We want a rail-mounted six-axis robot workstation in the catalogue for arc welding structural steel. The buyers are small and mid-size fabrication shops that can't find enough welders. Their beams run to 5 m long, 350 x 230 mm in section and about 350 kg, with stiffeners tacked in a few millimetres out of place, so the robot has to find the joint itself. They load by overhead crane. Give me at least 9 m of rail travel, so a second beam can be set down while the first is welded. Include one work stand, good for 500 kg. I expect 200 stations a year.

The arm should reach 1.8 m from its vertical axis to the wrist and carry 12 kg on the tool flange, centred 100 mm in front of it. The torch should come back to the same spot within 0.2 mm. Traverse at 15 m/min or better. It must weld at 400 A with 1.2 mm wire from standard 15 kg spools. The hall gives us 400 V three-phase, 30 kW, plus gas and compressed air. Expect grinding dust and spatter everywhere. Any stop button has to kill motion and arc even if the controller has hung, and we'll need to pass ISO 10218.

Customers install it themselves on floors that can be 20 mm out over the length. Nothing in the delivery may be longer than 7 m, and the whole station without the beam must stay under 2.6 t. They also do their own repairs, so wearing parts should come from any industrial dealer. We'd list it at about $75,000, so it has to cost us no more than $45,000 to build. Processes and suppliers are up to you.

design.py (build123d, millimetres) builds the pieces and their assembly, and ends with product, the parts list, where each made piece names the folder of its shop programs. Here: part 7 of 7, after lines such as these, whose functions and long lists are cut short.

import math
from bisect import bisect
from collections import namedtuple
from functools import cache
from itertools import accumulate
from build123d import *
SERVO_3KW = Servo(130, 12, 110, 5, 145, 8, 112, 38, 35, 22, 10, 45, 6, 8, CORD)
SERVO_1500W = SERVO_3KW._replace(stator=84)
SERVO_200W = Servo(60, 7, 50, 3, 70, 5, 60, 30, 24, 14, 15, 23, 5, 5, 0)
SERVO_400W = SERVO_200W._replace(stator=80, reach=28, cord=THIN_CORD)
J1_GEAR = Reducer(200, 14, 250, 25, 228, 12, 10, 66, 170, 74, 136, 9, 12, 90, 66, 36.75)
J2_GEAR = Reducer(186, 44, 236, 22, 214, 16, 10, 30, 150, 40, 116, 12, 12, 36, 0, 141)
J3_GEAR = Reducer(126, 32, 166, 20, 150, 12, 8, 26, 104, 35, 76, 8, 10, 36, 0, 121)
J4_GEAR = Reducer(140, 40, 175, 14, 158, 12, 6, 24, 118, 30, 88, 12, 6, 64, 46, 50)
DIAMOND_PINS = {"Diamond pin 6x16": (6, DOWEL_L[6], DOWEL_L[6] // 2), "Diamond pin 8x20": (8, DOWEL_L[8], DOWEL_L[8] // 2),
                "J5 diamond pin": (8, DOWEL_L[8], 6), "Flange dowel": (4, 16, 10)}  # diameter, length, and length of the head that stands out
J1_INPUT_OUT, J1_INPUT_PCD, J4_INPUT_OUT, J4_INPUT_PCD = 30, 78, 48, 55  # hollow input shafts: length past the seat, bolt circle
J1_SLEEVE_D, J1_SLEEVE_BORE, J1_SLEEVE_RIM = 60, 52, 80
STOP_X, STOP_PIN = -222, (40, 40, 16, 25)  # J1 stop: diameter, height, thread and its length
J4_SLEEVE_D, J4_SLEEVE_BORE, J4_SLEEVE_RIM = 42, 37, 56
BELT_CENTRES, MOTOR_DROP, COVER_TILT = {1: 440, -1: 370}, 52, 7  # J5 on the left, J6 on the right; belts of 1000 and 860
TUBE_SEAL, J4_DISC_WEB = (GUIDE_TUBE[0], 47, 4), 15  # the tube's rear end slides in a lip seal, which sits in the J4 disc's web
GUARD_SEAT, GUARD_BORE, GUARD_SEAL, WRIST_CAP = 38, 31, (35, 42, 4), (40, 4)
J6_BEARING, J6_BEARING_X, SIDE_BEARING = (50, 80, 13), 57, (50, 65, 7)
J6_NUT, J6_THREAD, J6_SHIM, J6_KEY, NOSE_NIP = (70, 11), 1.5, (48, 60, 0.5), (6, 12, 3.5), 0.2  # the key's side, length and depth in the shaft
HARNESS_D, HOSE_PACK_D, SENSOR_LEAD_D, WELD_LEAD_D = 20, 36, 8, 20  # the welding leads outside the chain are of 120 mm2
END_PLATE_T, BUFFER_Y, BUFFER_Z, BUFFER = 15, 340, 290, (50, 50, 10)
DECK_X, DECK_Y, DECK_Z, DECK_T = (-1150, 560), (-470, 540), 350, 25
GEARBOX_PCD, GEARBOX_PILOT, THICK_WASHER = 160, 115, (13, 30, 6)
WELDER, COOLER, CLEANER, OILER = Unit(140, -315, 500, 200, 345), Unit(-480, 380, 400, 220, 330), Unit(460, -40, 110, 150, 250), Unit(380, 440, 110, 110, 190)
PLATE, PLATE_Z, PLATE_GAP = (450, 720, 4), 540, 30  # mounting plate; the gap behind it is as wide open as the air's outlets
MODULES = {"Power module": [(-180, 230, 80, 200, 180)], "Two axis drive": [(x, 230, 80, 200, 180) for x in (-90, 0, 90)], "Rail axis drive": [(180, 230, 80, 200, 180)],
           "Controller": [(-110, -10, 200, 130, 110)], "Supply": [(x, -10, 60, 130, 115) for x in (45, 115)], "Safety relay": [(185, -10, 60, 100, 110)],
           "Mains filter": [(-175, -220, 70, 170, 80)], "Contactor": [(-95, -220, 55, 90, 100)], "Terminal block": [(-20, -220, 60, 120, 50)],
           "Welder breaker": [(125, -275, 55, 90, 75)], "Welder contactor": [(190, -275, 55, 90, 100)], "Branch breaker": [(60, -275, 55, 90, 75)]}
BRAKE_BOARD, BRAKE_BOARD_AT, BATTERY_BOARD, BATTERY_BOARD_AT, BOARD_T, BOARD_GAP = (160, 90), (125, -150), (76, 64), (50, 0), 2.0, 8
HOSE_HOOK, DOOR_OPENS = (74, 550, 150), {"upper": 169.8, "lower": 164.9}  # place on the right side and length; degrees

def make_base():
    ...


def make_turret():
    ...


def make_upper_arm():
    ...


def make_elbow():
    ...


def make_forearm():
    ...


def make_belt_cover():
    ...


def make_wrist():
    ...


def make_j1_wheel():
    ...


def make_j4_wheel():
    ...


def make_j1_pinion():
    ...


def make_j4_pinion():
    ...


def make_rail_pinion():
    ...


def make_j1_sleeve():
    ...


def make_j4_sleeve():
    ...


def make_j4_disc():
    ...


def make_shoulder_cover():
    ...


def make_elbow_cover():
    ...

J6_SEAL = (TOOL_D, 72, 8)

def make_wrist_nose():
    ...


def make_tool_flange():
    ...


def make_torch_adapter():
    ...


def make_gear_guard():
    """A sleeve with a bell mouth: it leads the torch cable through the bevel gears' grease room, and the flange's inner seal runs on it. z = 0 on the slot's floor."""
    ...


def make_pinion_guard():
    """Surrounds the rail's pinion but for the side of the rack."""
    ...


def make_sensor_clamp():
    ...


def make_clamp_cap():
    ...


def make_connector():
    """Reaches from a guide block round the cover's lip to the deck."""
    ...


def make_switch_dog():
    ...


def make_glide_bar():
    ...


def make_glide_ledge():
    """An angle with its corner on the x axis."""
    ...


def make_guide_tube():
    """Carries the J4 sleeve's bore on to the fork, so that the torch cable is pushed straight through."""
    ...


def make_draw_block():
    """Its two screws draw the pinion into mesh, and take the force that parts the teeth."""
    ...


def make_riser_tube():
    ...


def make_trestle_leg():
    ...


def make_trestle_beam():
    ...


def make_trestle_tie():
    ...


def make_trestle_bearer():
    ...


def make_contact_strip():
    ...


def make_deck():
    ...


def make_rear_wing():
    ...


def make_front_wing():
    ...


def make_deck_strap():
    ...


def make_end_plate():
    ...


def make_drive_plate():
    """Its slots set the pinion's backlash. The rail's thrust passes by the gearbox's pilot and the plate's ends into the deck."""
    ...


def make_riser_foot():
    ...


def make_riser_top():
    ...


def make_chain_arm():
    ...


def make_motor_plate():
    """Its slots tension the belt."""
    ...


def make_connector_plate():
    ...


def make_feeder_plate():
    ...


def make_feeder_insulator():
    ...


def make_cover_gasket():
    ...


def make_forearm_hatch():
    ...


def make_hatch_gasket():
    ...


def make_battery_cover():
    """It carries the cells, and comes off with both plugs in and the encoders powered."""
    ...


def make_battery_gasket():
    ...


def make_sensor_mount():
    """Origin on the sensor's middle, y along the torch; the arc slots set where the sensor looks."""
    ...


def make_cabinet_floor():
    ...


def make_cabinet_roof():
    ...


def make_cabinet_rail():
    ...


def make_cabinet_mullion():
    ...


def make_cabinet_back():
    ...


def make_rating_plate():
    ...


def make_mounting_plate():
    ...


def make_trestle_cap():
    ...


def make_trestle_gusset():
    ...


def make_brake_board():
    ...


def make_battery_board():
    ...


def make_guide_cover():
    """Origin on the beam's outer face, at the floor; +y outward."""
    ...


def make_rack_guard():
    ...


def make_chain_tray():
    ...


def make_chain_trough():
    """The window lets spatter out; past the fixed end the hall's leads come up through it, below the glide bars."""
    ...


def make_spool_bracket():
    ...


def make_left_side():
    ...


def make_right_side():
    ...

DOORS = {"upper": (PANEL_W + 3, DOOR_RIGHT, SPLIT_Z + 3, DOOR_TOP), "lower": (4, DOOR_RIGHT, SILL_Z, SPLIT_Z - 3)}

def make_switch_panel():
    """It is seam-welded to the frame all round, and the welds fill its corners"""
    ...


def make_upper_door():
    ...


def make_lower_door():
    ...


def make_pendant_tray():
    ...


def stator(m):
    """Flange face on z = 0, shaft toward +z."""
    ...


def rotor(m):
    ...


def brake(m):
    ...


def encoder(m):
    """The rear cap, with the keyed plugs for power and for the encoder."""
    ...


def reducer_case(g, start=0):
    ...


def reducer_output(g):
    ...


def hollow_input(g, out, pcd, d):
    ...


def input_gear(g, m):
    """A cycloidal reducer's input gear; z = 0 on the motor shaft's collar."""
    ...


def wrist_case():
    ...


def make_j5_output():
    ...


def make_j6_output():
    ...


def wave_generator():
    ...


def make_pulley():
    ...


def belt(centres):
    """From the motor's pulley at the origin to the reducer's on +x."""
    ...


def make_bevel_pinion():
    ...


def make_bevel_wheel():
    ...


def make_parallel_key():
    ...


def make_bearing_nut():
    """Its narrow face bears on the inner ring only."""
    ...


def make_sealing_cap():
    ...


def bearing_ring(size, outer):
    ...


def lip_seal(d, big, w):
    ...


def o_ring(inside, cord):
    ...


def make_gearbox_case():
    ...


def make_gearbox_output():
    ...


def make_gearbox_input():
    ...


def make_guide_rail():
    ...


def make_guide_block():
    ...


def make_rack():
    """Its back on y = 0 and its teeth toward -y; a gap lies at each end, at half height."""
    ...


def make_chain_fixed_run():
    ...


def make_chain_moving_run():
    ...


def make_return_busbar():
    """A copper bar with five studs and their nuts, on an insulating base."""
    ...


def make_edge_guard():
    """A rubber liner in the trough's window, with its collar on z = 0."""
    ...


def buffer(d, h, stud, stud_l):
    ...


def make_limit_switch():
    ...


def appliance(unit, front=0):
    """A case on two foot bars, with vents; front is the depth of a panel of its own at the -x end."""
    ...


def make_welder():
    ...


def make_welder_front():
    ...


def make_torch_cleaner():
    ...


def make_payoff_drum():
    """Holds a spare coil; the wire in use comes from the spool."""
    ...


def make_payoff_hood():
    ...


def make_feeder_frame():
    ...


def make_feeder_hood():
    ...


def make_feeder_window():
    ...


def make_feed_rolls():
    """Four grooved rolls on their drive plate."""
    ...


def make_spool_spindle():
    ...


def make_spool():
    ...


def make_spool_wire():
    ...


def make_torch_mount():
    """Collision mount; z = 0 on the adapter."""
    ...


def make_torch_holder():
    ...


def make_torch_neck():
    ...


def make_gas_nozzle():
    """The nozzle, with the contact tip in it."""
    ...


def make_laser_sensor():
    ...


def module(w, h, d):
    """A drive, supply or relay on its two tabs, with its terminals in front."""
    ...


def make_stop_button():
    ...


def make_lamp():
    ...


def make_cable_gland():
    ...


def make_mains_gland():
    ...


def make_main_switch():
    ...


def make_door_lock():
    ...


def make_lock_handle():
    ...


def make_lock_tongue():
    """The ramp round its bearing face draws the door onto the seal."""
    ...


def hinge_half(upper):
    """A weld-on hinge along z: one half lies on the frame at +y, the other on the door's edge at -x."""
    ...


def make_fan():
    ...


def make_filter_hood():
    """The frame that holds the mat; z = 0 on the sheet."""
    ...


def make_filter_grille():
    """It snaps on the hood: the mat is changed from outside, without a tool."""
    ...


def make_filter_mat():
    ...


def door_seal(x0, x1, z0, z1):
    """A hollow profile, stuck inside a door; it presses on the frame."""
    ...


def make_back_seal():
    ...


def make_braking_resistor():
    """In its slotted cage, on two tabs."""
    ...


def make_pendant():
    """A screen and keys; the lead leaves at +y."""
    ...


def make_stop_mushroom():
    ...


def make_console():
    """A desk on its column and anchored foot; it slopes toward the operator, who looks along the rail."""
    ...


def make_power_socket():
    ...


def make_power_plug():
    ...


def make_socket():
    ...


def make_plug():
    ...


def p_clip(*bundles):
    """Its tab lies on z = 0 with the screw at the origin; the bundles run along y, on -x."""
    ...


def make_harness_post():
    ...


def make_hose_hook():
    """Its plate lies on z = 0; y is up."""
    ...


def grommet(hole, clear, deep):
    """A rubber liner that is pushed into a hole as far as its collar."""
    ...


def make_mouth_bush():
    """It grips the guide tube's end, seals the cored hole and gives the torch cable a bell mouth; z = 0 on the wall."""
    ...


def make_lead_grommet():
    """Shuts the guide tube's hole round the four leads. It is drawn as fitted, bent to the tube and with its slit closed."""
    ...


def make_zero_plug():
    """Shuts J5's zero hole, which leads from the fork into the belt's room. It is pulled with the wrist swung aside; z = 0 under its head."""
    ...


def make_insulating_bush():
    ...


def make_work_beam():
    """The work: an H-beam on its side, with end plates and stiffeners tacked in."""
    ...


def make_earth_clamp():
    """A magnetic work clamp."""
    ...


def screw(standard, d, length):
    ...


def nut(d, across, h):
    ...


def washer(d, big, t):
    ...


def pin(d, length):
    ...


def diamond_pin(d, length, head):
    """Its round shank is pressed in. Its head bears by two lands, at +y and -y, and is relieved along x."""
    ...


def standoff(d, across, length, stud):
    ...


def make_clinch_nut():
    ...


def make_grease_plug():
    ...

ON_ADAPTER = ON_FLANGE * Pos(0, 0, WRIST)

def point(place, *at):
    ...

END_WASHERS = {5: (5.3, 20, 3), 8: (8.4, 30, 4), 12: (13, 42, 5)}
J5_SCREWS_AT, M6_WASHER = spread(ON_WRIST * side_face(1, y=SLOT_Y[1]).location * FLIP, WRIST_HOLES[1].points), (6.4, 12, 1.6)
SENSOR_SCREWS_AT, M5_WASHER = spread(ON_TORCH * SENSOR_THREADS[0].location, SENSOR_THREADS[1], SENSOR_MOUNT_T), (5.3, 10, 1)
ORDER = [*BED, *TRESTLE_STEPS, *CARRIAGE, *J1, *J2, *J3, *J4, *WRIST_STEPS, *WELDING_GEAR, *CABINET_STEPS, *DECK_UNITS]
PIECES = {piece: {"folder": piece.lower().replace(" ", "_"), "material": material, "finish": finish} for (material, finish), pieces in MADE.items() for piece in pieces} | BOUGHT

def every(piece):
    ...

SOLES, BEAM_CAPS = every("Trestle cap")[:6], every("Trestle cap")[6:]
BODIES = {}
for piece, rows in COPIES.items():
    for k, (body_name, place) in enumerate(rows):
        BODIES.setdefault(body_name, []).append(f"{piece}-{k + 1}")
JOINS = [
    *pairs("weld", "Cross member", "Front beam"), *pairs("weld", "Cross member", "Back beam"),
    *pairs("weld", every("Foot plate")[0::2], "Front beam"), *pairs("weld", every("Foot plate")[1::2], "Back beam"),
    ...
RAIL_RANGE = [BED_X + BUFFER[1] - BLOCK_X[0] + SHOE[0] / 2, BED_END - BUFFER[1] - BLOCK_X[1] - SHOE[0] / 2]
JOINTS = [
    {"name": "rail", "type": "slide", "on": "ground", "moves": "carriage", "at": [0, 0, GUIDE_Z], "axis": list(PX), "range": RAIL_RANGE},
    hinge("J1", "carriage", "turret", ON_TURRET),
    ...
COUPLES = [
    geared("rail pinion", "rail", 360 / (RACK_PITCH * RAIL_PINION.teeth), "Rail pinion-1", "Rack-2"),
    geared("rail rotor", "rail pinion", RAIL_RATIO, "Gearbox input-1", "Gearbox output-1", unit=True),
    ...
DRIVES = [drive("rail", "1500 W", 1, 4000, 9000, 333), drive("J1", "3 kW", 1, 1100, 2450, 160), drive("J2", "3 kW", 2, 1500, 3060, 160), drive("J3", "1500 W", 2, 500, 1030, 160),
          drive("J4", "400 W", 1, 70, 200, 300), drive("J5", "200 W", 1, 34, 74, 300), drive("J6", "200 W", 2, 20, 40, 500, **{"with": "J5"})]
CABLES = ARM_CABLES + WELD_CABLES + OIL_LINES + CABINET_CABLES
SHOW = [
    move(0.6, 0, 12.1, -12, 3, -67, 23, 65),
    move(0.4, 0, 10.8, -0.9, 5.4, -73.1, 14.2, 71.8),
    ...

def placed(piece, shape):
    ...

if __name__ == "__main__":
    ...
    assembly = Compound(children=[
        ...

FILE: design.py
        *placed("Guide rail", make_guide_rail()),  # Guide rail
        *placed("Rack", make_rack()),  # Rack
        *placed("Rack guard", make_rack_guard()),  # Rack guard
        *placed("Chain tray", make_chain_tray()),  # Chain tray
        *placed("Chain trough", make_chain_trough()),  # Chain trough
        *placed("Edge guard", make_edge_guard()),  # Edge guard
        *placed("Glide bar", make_glide_bar()),  # Glide bar
        *placed("Guide block", make_guide_block()),  # Guide block
        *placed("Connector", make_connector()),  # Connector
        *placed("Guide cover", make_guide_cover()),  # Guide cover
        *placed("End plate", make_end_plate()),  # End plate
        *placed("Switch dog", make_switch_dog()),  # Switch dog
        *placed("Rail buffer", buffer(*BUFFER, END_PLATE_T)),  # Rail buffer
        *placed("Deck", make_deck()),  # Deck
        *placed("Rear wing", make_rear_wing()),  # Rear wing
        *placed("Front wing", make_front_wing()),  # Front wing
        *placed("Deck strap", make_deck_strap()),  # Deck strap
        *placed("Rail gearbox", make_gearbox_case()),  # Rail gearbox
        *placed("Gearbox output", make_gearbox_output()),  # Gearbox output
        *placed("Gearbox input", make_gearbox_input()),  # Gearbox input
        *placed("Drive plate", make_drive_plate()),  # Drive plate
        *placed("Pinion guard", make_pinion_guard()),  # Pinion guard
        *placed("Rail pinion", make_rail_pinion()),  # Rail pinion
        *placed("End washer M12", washer(*END_WASHERS[12])),  # End washer M12
        *placed("Stator 1500 W", stator(SERVO_1500W)),  # Stator 1500 W
        *placed("Rotor 1500 W", rotor(SERVO_1500W)),  # Rotor 1500 W
        *placed("Brake 1500 W", brake(SERVO_1500W)),  # Brake 1500 W
        *placed("Encoder 1500 W", encoder(SERVO_1500W)),  # Encoder 1500 W
        *placed("Chain arm", make_chain_arm()),  # Chain arm
        *placed("Chain fixed run", make_chain_fixed_run()),  # Chain fixed run
        *placed("Chain moving run", make_chain_moving_run()),  # Chain moving run
        *placed("Riser foot", make_riser_foot()),  # Riser foot
        *placed("Riser tube", make_riser_tube()),  # Riser tube
        *placed("Riser top", make_riser_top()),  # Riser top
        *placed("Base dowel", pin(12, 24)),  # Base dowel
        *placed("Base", make_base()),  # Base
        *placed("J1 sleeve", make_j1_sleeve()),  # J1 sleeve
        *placed("O-ring 72x3", o_ring(72, 3)),  # O-ring 72x3
        *placed("J1 stop pin", buffer(*STOP_PIN)),  # J1 stop pin
        *placed("Lock nut M16", nut(16, 24, 14.8)),  # Lock nut M16
        *placed("Turret", make_turret()),  # Turret
        *placed("J1 seal", lip_seal(J1_SLEEVE_D, 80, 8)),  # J1 seal
        *placed("J1 reducer", reducer_case(J1_GEAR, 15)),  # J1 reducer
        *placed("J1 output", reducer_output(J1_GEAR)),  # J1 output
        *placed("J1 input", hollow_input(J1_GEAR, J1_INPUT_OUT, J1_INPUT_PCD, 5)),  # J1 input
        *placed("O-ring 202x3", o_ring(202, 3)),  # O-ring 202x3
        *placed("J1 wheel", make_j1_wheel()),  # J1 wheel
        *placed("Connector plate", make_connector_plate()),  # Connector plate
        *placed("Socket", make_socket()),  # Socket
        *placed("Board post", standoff(3, 5.5, BOARD_GAP, 4)),  # Board post
        *placed("Battery board", make_battery_board()),  # Battery board
        *placed("Plug", make_plug()),  # Plug
        *placed("Power socket", make_power_socket()),  # Power socket
        *placed("Power plug", make_power_plug()),  # Power plug
        *placed("Stator 3 kW", stator(SERVO_3KW)),  # Stator 3 kW
        *placed("Rotor 3 kW", rotor(SERVO_3KW)),  # Rotor 3 kW
        *placed("Brake 3 kW", brake(SERVO_3KW)),  # Brake 3 kW
        *placed("Encoder 3 kW", encoder(SERVO_3KW)),  # Encoder 3 kW
        *placed("O-ring 112x3", o_ring(112, 3)),  # O-ring 112x3
        *placed("J1 pinion", make_j1_pinion()),  # J1 pinion
        *placed("End washer M8", washer(*END_WASHERS[8])),  # End washer M8
        *placed("Grease plug", make_grease_plug()),  # Grease plug
        *placed("Sleeve grommet", grommet(J1_SLEEVE_BORE, 47, 8)),  # Sleeve grommet
        *placed("Harness post", make_harness_post()),  # Harness post
        *placed("J2 reducer", reducer_case(J2_GEAR)),  # J2 reducer
        *placed("J2 output", reducer_output(J2_GEAR)),  # J2 output
        *placed("O-ring 188x3", o_ring(188, 3)),  # O-ring 188x3
        *placed("J2 input gear", input_gear(J2_GEAR, SERVO_3KW)),  # J2 input gear
        *placed("Upper arm", make_upper_arm()),  # Upper arm
        *placed("Shoulder cover", make_shoulder_cover()),  # Shoulder cover
        *placed("Elbow", make_elbow()),  # Elbow
        *placed("J3 reducer", reducer_case(J3_GEAR)),  # J3 reducer
        *placed("J3 output", reducer_output(J3_GEAR)),  # J3 output
        *placed("O-ring 128x3", o_ring(128, 3)),  # O-ring 128x3
        *placed("Elbow cover", make_elbow_cover()),  # Elbow cover
        *placed("J3 input gear", input_gear(J3_GEAR, SERVO_1500W)),  # J3 input gear
        *placed("Twin clip", p_clip(HARNESS_D, HOSE_PACK_D)),  # Twin clip
        *placed("Harness clip", p_clip(HARNESS_D)),  # Harness clip
        *placed("J4 reducer", reducer_case(J4_GEAR, 15)),  # J4 reducer
        *placed("J4 output", reducer_output(J4_GEAR)),  # J4 output
        *placed("J4 input", hollow_input(J4_GEAR, J4_INPUT_OUT, J4_INPUT_PCD, 4)),  # J4 input
        *placed("O-ring 142x3", o_ring(142, 3)),  # O-ring 142x3
        *placed("J4 wheel", make_j4_wheel()),  # J4 wheel
        *placed("J4 seal", lip_seal(J4_SLEEVE_D, 55, 7)),  # J4 seal
        *placed("J4 sleeve", make_j4_sleeve()),  # J4 sleeve
        *placed("O-ring 52x1.5", o_ring(52, 1.5)),  # O-ring 52x1.5
        *placed("J4 disc", make_j4_disc()),  # J4 disc
        *placed("Tube seal", lip_seal(*TUBE_SEAL)),  # Tube seal
        *placed("Stator 400 W", stator(SERVO_400W)),  # Stator 400 W
        *placed("Rotor 400 W", rotor(SERVO_400W)),  # Rotor 400 W
        *placed("Brake 400 W", brake(SERVO_400W)),  # Brake 400 W
        *placed("Encoder 400 W", encoder(SERVO_400W)),  # Encoder 400 W
        *placed("J4 pinion", make_j4_pinion()),  # J4 pinion
        *placed("End washer M5", washer(*END_WASHERS[5])),  # End washer M5
        *placed("Forearm", make_forearm()),  # Forearm
        *placed("Lead clip", p_clip(SENSOR_LEAD_D)),  # Lead clip
        *placed("Wrist", make_wrist()),  # Wrist
        *placed("J5 reducer", wrist_case()),  # J5 reducer
        *placed("J5 output", make_j5_output()),  # J5 output
        *placed("J5 wave generator", wave_generator()),  # J5 wave generator
        *placed("Tool flange", make_tool_flange()),  # Tool flange
        *placed("J6 inner ring", bearing_ring(J6_BEARING, False)),  # J6 inner ring
        *placed("J6 outer ring", bearing_ring(J6_BEARING, True)),  # J6 outer ring
        *placed("Bevel wheel", make_bevel_wheel()),  # Bevel wheel
        *placed("Washer M6", washer(*M6_WASHER)),  # Washer M6
        *placed("Sealing cap", make_sealing_cap()),  # Sealing cap
        *placed("Bearing nut", make_bearing_nut()),  # Bearing nut
        *placed("Bevel shim", washer(J6_SHIM[0] + 0.2, *J6_SHIM[1:])),  # Bevel shim
        *placed("Parallel key", make_parallel_key()),  # Parallel key
        *placed("Guard seal", lip_seal(*GUARD_SEAL)),  # Guard seal
        *placed("O-ring 77x1.5", o_ring(77, 1.5)),  # O-ring 77x1.5
        *placed("Wrist nose", make_wrist_nose()),  # Wrist nose
        *placed("J6 seal", lip_seal(*J6_SEAL)),  # J6 seal
        *placed("J6 reducer", wrist_case()),  # J6 reducer
        *placed("J6 output", make_j6_output()),  # J6 output
        *placed("J6 wave generator", wave_generator()),  # J6 wave generator
        *placed("Bevel pinion", make_bevel_pinion()),  # Bevel pinion
        *placed("Side inner ring", bearing_ring(SIDE_BEARING, False)),  # Side inner ring
        *placed("Side outer ring", bearing_ring(SIDE_BEARING, True)),  # Side outer ring
        *placed("Gear guard", make_gear_guard()),  # Gear guard
        *placed("Pulley", make_pulley()),  # Pulley
        *placed("Motor plate", make_motor_plate()),  # Motor plate
        *placed("Stator 200 W", stator(SERVO_200W)),  # Stator 200 W
        *placed("Rotor 200 W", rotor(SERVO_200W)),  # Rotor 200 W
        *placed("Brake 200 W", brake(SERVO_200W)),  # Brake 200 W
        *placed("Encoder 200 W", encoder(SERVO_200W)),  # Encoder 200 W
        *placed("J5 belt", belt(BELT_CENTRES[1])),  # J5 belt
        *placed("Cover gasket", make_cover_gasket()),  # Cover gasket
        *placed("Belt cover", make_belt_cover()),  # Belt cover
        *placed("J6 belt", belt(BELT_CENTRES[-1])),  # J6 belt
        *placed("Flange dowel", diamond_pin(*DIAMOND_PINS["Flange dowel"])),  # Flange dowel
        *placed("Torch adapter", make_torch_adapter()),  # Torch adapter
        *placed("Torch mount", make_torch_mount()),  # Torch mount
        *placed("Torch holder", make_torch_holder()),  # Torch holder
        *placed("Torch neck", make_torch_neck()),  # Torch neck
        *placed("Gas nozzle", make_gas_nozzle()),  # Gas nozzle
        *placed("Sensor mount", make_sensor_mount()),  # Sensor mount
        *placed("Laser sensor", make_laser_sensor()),  # Laser sensor
        *placed("Sensor clamp", make_sensor_clamp()),  # Sensor clamp
        *placed("Clamp cap", make_clamp_cap()),  # Clamp cap
        *placed("Feeder plate", make_feeder_plate()),  # Feeder plate
        *placed("Feeder insulator", make_feeder_insulator()),  # Feeder insulator
        *placed("Feeder frame", make_feeder_frame()),  # Feeder frame
        *placed("Feeder hood", make_feeder_hood()),  # Feeder hood
        *placed("Feeder window", make_feeder_window()),  # Feeder window
        *placed("Feed rolls", make_feed_rolls()),  # Feed rolls
        *placed("Insulating bush", make_insulating_bush()),  # Insulating bush
        *placed("Spool bracket", make_spool_bracket()),  # Spool bracket
        *placed("Spool spindle", make_spool_spindle()),  # Spool spindle
        *placed("Spool", make_spool()),  # Spool
        *placed("Welding wire", make_spool_wire()),  # Welding wire
        *placed("Spool nut", nut(40, 64, 16)),  # Spool nut
        *placed("Cabinet floor", make_cabinet_floor()),  # Cabinet floor
        *placed("Left side", make_left_side()),  # Left side
        *placed("Right side", make_right_side()),  # Right side
        *placed("Weld nut M5", nut(5, 9, 4)),  # Weld nut M5

        *placed("Cabinet rail", make_cabinet_rail()),  # Cabinet rail
        *placed("Cabinet mullion", make_cabinet_mullion()),  # Cabinet mullion
        *placed("Cabinet roof", make_cabinet_roof()),  # Cabinet roof
        *placed("Switch panel", make_switch_panel()),  # Switch panel
        *placed("Hose hook", make_hose_hook()),  # Hose hook
        *placed("Upper door", make_upper_door()),  # Upper door
        *placed("Lower door", make_lower_door()),  # Lower door
        *placed("Upper door seal", door_seal(*DOORS["upper"])),  # Upper door seal
        *placed("Lower door seal", door_seal(*DOORS["lower"])),  # Lower door seal
        *placed("Pendant tray", make_pendant_tray()),  # Pendant tray
        *placed("Rating plate", make_rating_plate()),  # Rating plate
        *placed("Hinge pin half", hinge_half(False)),  # Hinge pin half
        *placed("Hinge eye half", hinge_half(True)),  # Hinge eye half
        *placed("Main switch", make_main_switch()),  # Main switch
        *placed("Stop button", make_stop_button()),  # Stop button
        *placed("Power lamp", make_lamp()),  # Power lamp
        *placed("Panel nut", nut(22, 27, 6)),  # Panel nut
        *placed("Door lock", make_door_lock()),  # Door lock
        *placed("Lock handle", make_lock_handle()),  # Lock handle
        *placed("Lock tongue", make_lock_tongue()),  # Lock tongue
        *placed("Cable gland", make_cable_gland()),  # Cable gland
        *placed("Gland nut", nut(25, 30, 6)),  # Gland nut
        *placed("Cabinet back", make_cabinet_back()),  # Cabinet back
        *placed("Mains gland", make_mains_gland()),  # Mains gland
        *placed("Mains gland nut", nut(40, 50, 7)),  # Mains gland nut
        *placed("Fan", make_fan()),  # Fan
        *placed("Back seal", make_back_seal()),  # Back seal
        *placed("Filter hood", make_filter_hood()),  # Filter hood
        *placed("Filter mat", make_filter_mat()),  # Filter mat
        *placed("Braking resistor", make_braking_resistor()),  # Braking resistor
        *placed("Plate post", standoff(6, 10, PLATE_GAP, 0)),  # Plate post
        *placed("Mounting plate", make_mounting_plate()),  # Mounting plate
        *placed("Power module", module(*MODULES["Power module"][0][2:])),  # Power module
        *placed("Two axis drive", module(*MODULES["Two axis drive"][0][2:])),  # Two axis drive
        *placed("Rail axis drive", module(*MODULES["Rail axis drive"][0][2:])),  # Rail axis drive
        *placed("Controller", module(*MODULES["Controller"][0][2:])),  # Controller
        *placed("Supply", module(*MODULES["Supply"][0][2:])),  # Supply
        *placed("Safety relay", module(*MODULES["Safety relay"][0][2:])),  # Safety relay
        *placed("Mains filter", module(*MODULES["Mains filter"][0][2:])),  # Mains filter
        *placed("Contactor", module(*MODULES["Contactor"][0][2:])),  # Contactor
        *placed("Terminal block", module(*MODULES["Terminal block"][0][2:])),  # Terminal block
        *placed("Welder breaker", module(*MODULES["Welder breaker"][0][2:])),  # Welder breaker
        *placed("Welder contactor", module(*MODULES["Welder contactor"][0][2:])),  # Welder contactor
        *placed("Branch breaker", module(*MODULES["Branch breaker"][0][2:])),  # Branch breaker
        *placed("Brake board", make_brake_board()),  # Brake board
        *placed("Pendant", make_pendant()),  # Pendant
        *placed("Pendant stop", make_stop_mushroom()),  # Pendant stop
        *placed("Console", make_console()),  # Console
        *placed("Console stop", make_stop_mushroom()),  # Console stop
        *placed("Limit switch", make_limit_switch()),  # Limit switch
        *placed("Switch nut", nut(12, 17, 4)),  # Switch nut
        *placed("Deck grommet", grommet(30, 24, DECK_T)),  # Deck grommet
        *placed("Welder", make_welder()),  # Welder
        *placed("Welder front", make_welder_front()),  # Welder front
        *placed("Water cooler", appliance(COOLER)),  # Water cooler
        *placed("Torch cleaner", make_torch_cleaner()),  # Torch cleaner
        *placed("Oil pump", appliance(OILER)),  # Oil pump
        *placed("Pay-off drum", make_payoff_drum()),  # Pay-off drum
        *placed("Pay-off hood", make_payoff_hood()),  # Pay-off hood
        *placed("Trestle cap", make_trestle_cap()),  # Trestle cap
        *placed("Trestle leg", make_trestle_leg()),  # Trestle leg
        *placed("Trestle tie", make_trestle_tie()),  # Trestle tie
        *placed("Trestle beam", make_trestle_beam()),  # Trestle beam
        *placed("Trestle bearer", make_trestle_bearer()),  # Trestle bearer
        *placed("Contact strip", make_contact_strip()),  # Contact strip
        *placed("Trestle gusset", make_trestle_gusset()),  # Trestle gusset
        *placed("Earth clamp", make_earth_clamp()),  # Earth clamp
        *placed("Work beam", make_work_beam()),  # Work beam
        *placed("Diamond pin 6x16", diamond_pin(*DIAMOND_PINS["Diamond pin 6x16"])),  # Diamond pin 6x16
        *placed("Diamond pin 8x20", diamond_pin(*DIAMOND_PINS["Diamond pin 8x20"])),  # Diamond pin 8x20
        *placed("J5 diamond pin", diamond_pin(*DIAMOND_PINS["J5 diamond pin"])),  # J5 diamond pin
        *placed("Dowel 6x40", pin(6, 40)),  # Dowel 6x40
        *placed("Dowel 8x20", pin(8, 20)),  # Dowel 8x20
        *placed("Dowel 10x30", pin(10, 30)),  # Dowel 10x30
        *placed("Glide ledge", make_glide_ledge()),  # Glide ledge
        *placed("Return busbar", make_return_busbar()),  # Return busbar
        *placed("Draw block", make_draw_block()),  # Draw block
        *placed("Thick washer", washer(*THICK_WASHER)),  # Thick washer
        *placed("Battery cover", make_battery_cover()),  # Battery cover
        *placed("Battery gasket", make_battery_gasket()),  # Battery gasket
        *placed("Guide tube", make_guide_tube()),  # Guide tube
        *placed("Mouth bush", make_mouth_bush()),  # Mouth bush
        *placed("Lead grommet", make_lead_grommet()),  # Lead grommet
        *placed("Zero plug", make_zero_plug()),  # Zero plug
        *placed("Forearm hatch", make_forearm_hatch()),  # Forearm hatch
        *placed("Hatch gasket", make_hatch_gasket()),  # Hatch gasket
        *placed("Filter grille", make_filter_grille()),  # Filter grille
        *placed("Washer M5", washer(*M5_WASHER)),  # Washer M5
        *placed("Clinch nut M4", make_clinch_nut()),  # Clinch nut M4
        *placed("Button screw M3x6", screw("ISO7380", 3, 6)),  # Button screw M3x6
        *placed("Button screw M4x8", screw("ISO7380", 4, 8)),  # Button screw M4x8
        *placed("Button screw M4x12", screw("ISO7380", 4, 12)),  # Button screw M4x12
        *placed("Button screw M5x12", screw("ISO7380", 5, 12)),  # Button screw M5x12
        *placed("Button screw M6x8", screw("ISO7380", 6, 8)),  # Button screw M6x8
        *placed("Button screw M6x10", screw("ISO7380", 6, 10)),  # Button screw M6x10
        *placed("Button screw M6x12", screw("ISO7380", 6, 12)),  # Button screw M6x12
        *placed("Button screw M6x16", screw("ISO7380", 6, 16)),  # Button screw M6x16
        *placed("Button screw M8x20", screw("ISO7380", 8, 20)),  # Button screw M8x20
        *placed("Cap screw M4x14", screw("ISO4762", 4, 14)),  # Cap screw M4x14
        *placed("Cap screw M4x16", screw("ISO4762", 4, 16)),  # Cap screw M4x16
        *placed("Cap screw M4x30", screw("ISO4762", 4, 30)),  # Cap screw M4x30
        *placed("Cap screw M5x12", screw("ISO4762", 5, 12)),  # Cap screw M5x12
        *placed("Cap screw M5x16", screw("ISO4762", 5, 16)),  # Cap screw M5x16
        *placed("Cap screw M5x20", screw("ISO4762", 5, 20)),  # Cap screw M5x20
        *placed("Cap screw M5x30", screw("ISO4762", 5, 30)),  # Cap screw M5x30
        *placed("Cap screw M6x16", screw("ISO4762", 6, 16)),  # Cap screw M6x16
        *placed("Cap screw M6x25", screw("ISO4762", 6, 25)),  # Cap screw M6x25
        *placed("Cap screw M6x30", screw("ISO4762", 6, 30)),  # Cap screw M6x30
        *placed("Cap screw M6x35", screw("ISO4762", 6, 35)),  # Cap screw M6x35
        *placed("Cap screw M8x20", screw("ISO4762", 8, 20)),  # Cap screw M8x20
        *placed("Cap screw M8x25", screw("ISO4762", 8, 25)),  # Cap screw M8x25
        *placed("Cap screw M8x30", screw("ISO4762", 8, 30)),  # Cap screw M8x30
        *placed("Cap screw M8x35", screw("ISO4762", 8, 35)),  # Cap screw M8x35
        *placed("Cap screw M8x45", screw("ISO4762", 8, 45)),  # Cap screw M8x45
        *placed("Cap screw M8x50", screw("ISO4762", 8, 50)),  # Cap screw M8x50
        *placed("Cap screw M10x35", screw("ISO4762", 10, 35)),  # Cap screw M10x35
        *placed("Cap screw M10x40", screw("ISO4762", 10, 40)),  # Cap screw M10x40
        *placed("Cap screw M12x30", screw("ISO4762", 12, 30)),  # Cap screw M12x30
        *placed("Cap screw M12x45", screw("ISO4762", 12, 45)),  # Cap screw M12x45
        *placed("Cap screw M16x45", screw("ISO4762", 16, 45)),  # Cap screw M16x45
    ])

    product = {
        "name": "Rail-mounted six-axis arc welding station",
        "yearly": 200,
        "pieces": PIECES,
        "bodies": BODIES,
        "joins": JOINS,
        "joints": JOINTS,
        "stops": [{"joint": "rail", "at": RAIL_RANGE[0], "between": ["Connector-1", "Rail buffer-1"]}, {"joint": "rail", "at": RAIL_RANGE[1], "between": ["Connector-3", "Rail buffer-4"]},
                  {"joint": "upper door", "at": DOOR_OPENS["upper"], "between": ["Upper door-1", "Right side-1"]},
                  {"joint": "lower door", "at": DOOR_OPENS["lower"], "between": ["Lock handle-2", "Welder front-1"]}],
        "couples": COUPLES,
        "drives": DRIVES,
        "tools": [{"on": "Tool flange-1", "at": point(ON_ADAPTER, 0, 0, 0), "payload_kg": 12}],
        # Supply rails
        #   400 V 3~ 50 A, fused in the hall: five single cores of 10 mm2 in the drag chain, terminal block with earth bar, main switch.
        #     Behind the switch lie the welder's 40 A breaker with its contactor, and the filter with its 32 A breaker. The filter feeds
        #     the drives' contactor, and the 6 A branch breaker that guards the thin leads to the cooler and both 24 V supplies.
        #   560 V DC 27 A: contactor, power module, link bus of the four drives (15 A an axis, 30 A peak). The module's chopper
        #     burns the braking energy in the resistor on the cabinet's back: 47 ohm, 12 kW at 750 V. Its thermal switch lies in series
        #     with the contactor's coil, so a shorted chopper takes the mains off the module until the switch is reset by hand.
        #   24 V 10 A, first supply: controller, safety relay, console, pendant, lamp, limit switches, cleaner, oil pump, seam tracker.
        #   24 V 10 A, second supply: both fans, and the brake board: its fuse, out through the safety relay and back, brakes (4 x 0.8 A, 3 x 0.3 A).
        #   4.5 V: two battery boards with their fuses keep the encoders' turn counters. That behind the base's battery cover feeds J1 to J6
        #     at the signal socket; that in the cabinet feeds the rail's encoder at its plug, by the third gland. Cells are changed with the controller on.
        #   Welding current 500 A: welder, red lead, feeder, torch cable, torch; back by work, bare contact strips, clamp, the red return lead,
        #     the busbar and four cores of 35 mm2 in the chain, 125 A each.
        #   Earth: from the earth bar to masked studs on the cabinet's floor, back, mounting plate and both doors, and by a core of each power lead; the bed has its own lead.
        # Loads, their drivers and their cables
        #   J1 and J2 (26 A peak): first two-axis drive; J3 (13 A) and J4: second; J5 and J6: third. Each motor has its own lead to the
        #     base's rectangular power plug and on from its socket, with its brake's two cores from the brake board, and a 5 mm encoder
        #     lead from the round signal socket. All pass the J1 sleeve; J3 to J6 go on by the clips, J5 and J6 by the J4 sleeve.
        #   Rail (13 A peak): rail axis drive and the brake board's first relay, by the third gland.
        #   Limit switches, welder's signals, cleaner and oil pump: controller's I/O, by the fourth gland.
        #   Cooler's flow switch, open without flow: one contact to the welder's interlock, which cuts the arc, one to the controller's I/O.
        #   Torch's collision switch: the safety relay's sixth input, by its lead beside the torch cable, the hose pack and the sixth gland.
        #     With the mode key on teach, the enabling switch bridges it, so that the torch can be jogged clear.
        #   Feeder and gas valve: welder, by the control lead in the hose pack.
        #   Seam tracker: controller, by its lead in the hose pack, a coupling on the feeder and the blue lead.
        #   Console and pendant: controller, by their network leads and the back's upper gland.
        #   Stop buttons on cabinet, console and pendant, the enabling switch, the hall's guard and the collision switch: two channels each to the safety relay.
        #     It drops both contactors and the safe torque off of all four drives, breaks the brakes' 24 V whatever the controller does,
        #     and tells the controller. Arc, wire and gas stop with the welder. The console's button resets it.
        # Gas: hall, chain, hose pack, the feeder's valve, torch cable, nozzle. Water: cooler, hose pack, torch cable, torch, and back.
        # Air: hall, chain, cleaner. Oil: pump, the four guide blocks and the pinion.
        "cables": CABLES,
        "order": ORDER,
        "show": SHOW,
        "stands": False,
        "mounted": every("Levelling foot") + SOLES,  # the feet are anchored; the trestle only stands on the floor
        "spec": {"grams": 2300000, "volts": 400, "watts": 30000},
    }
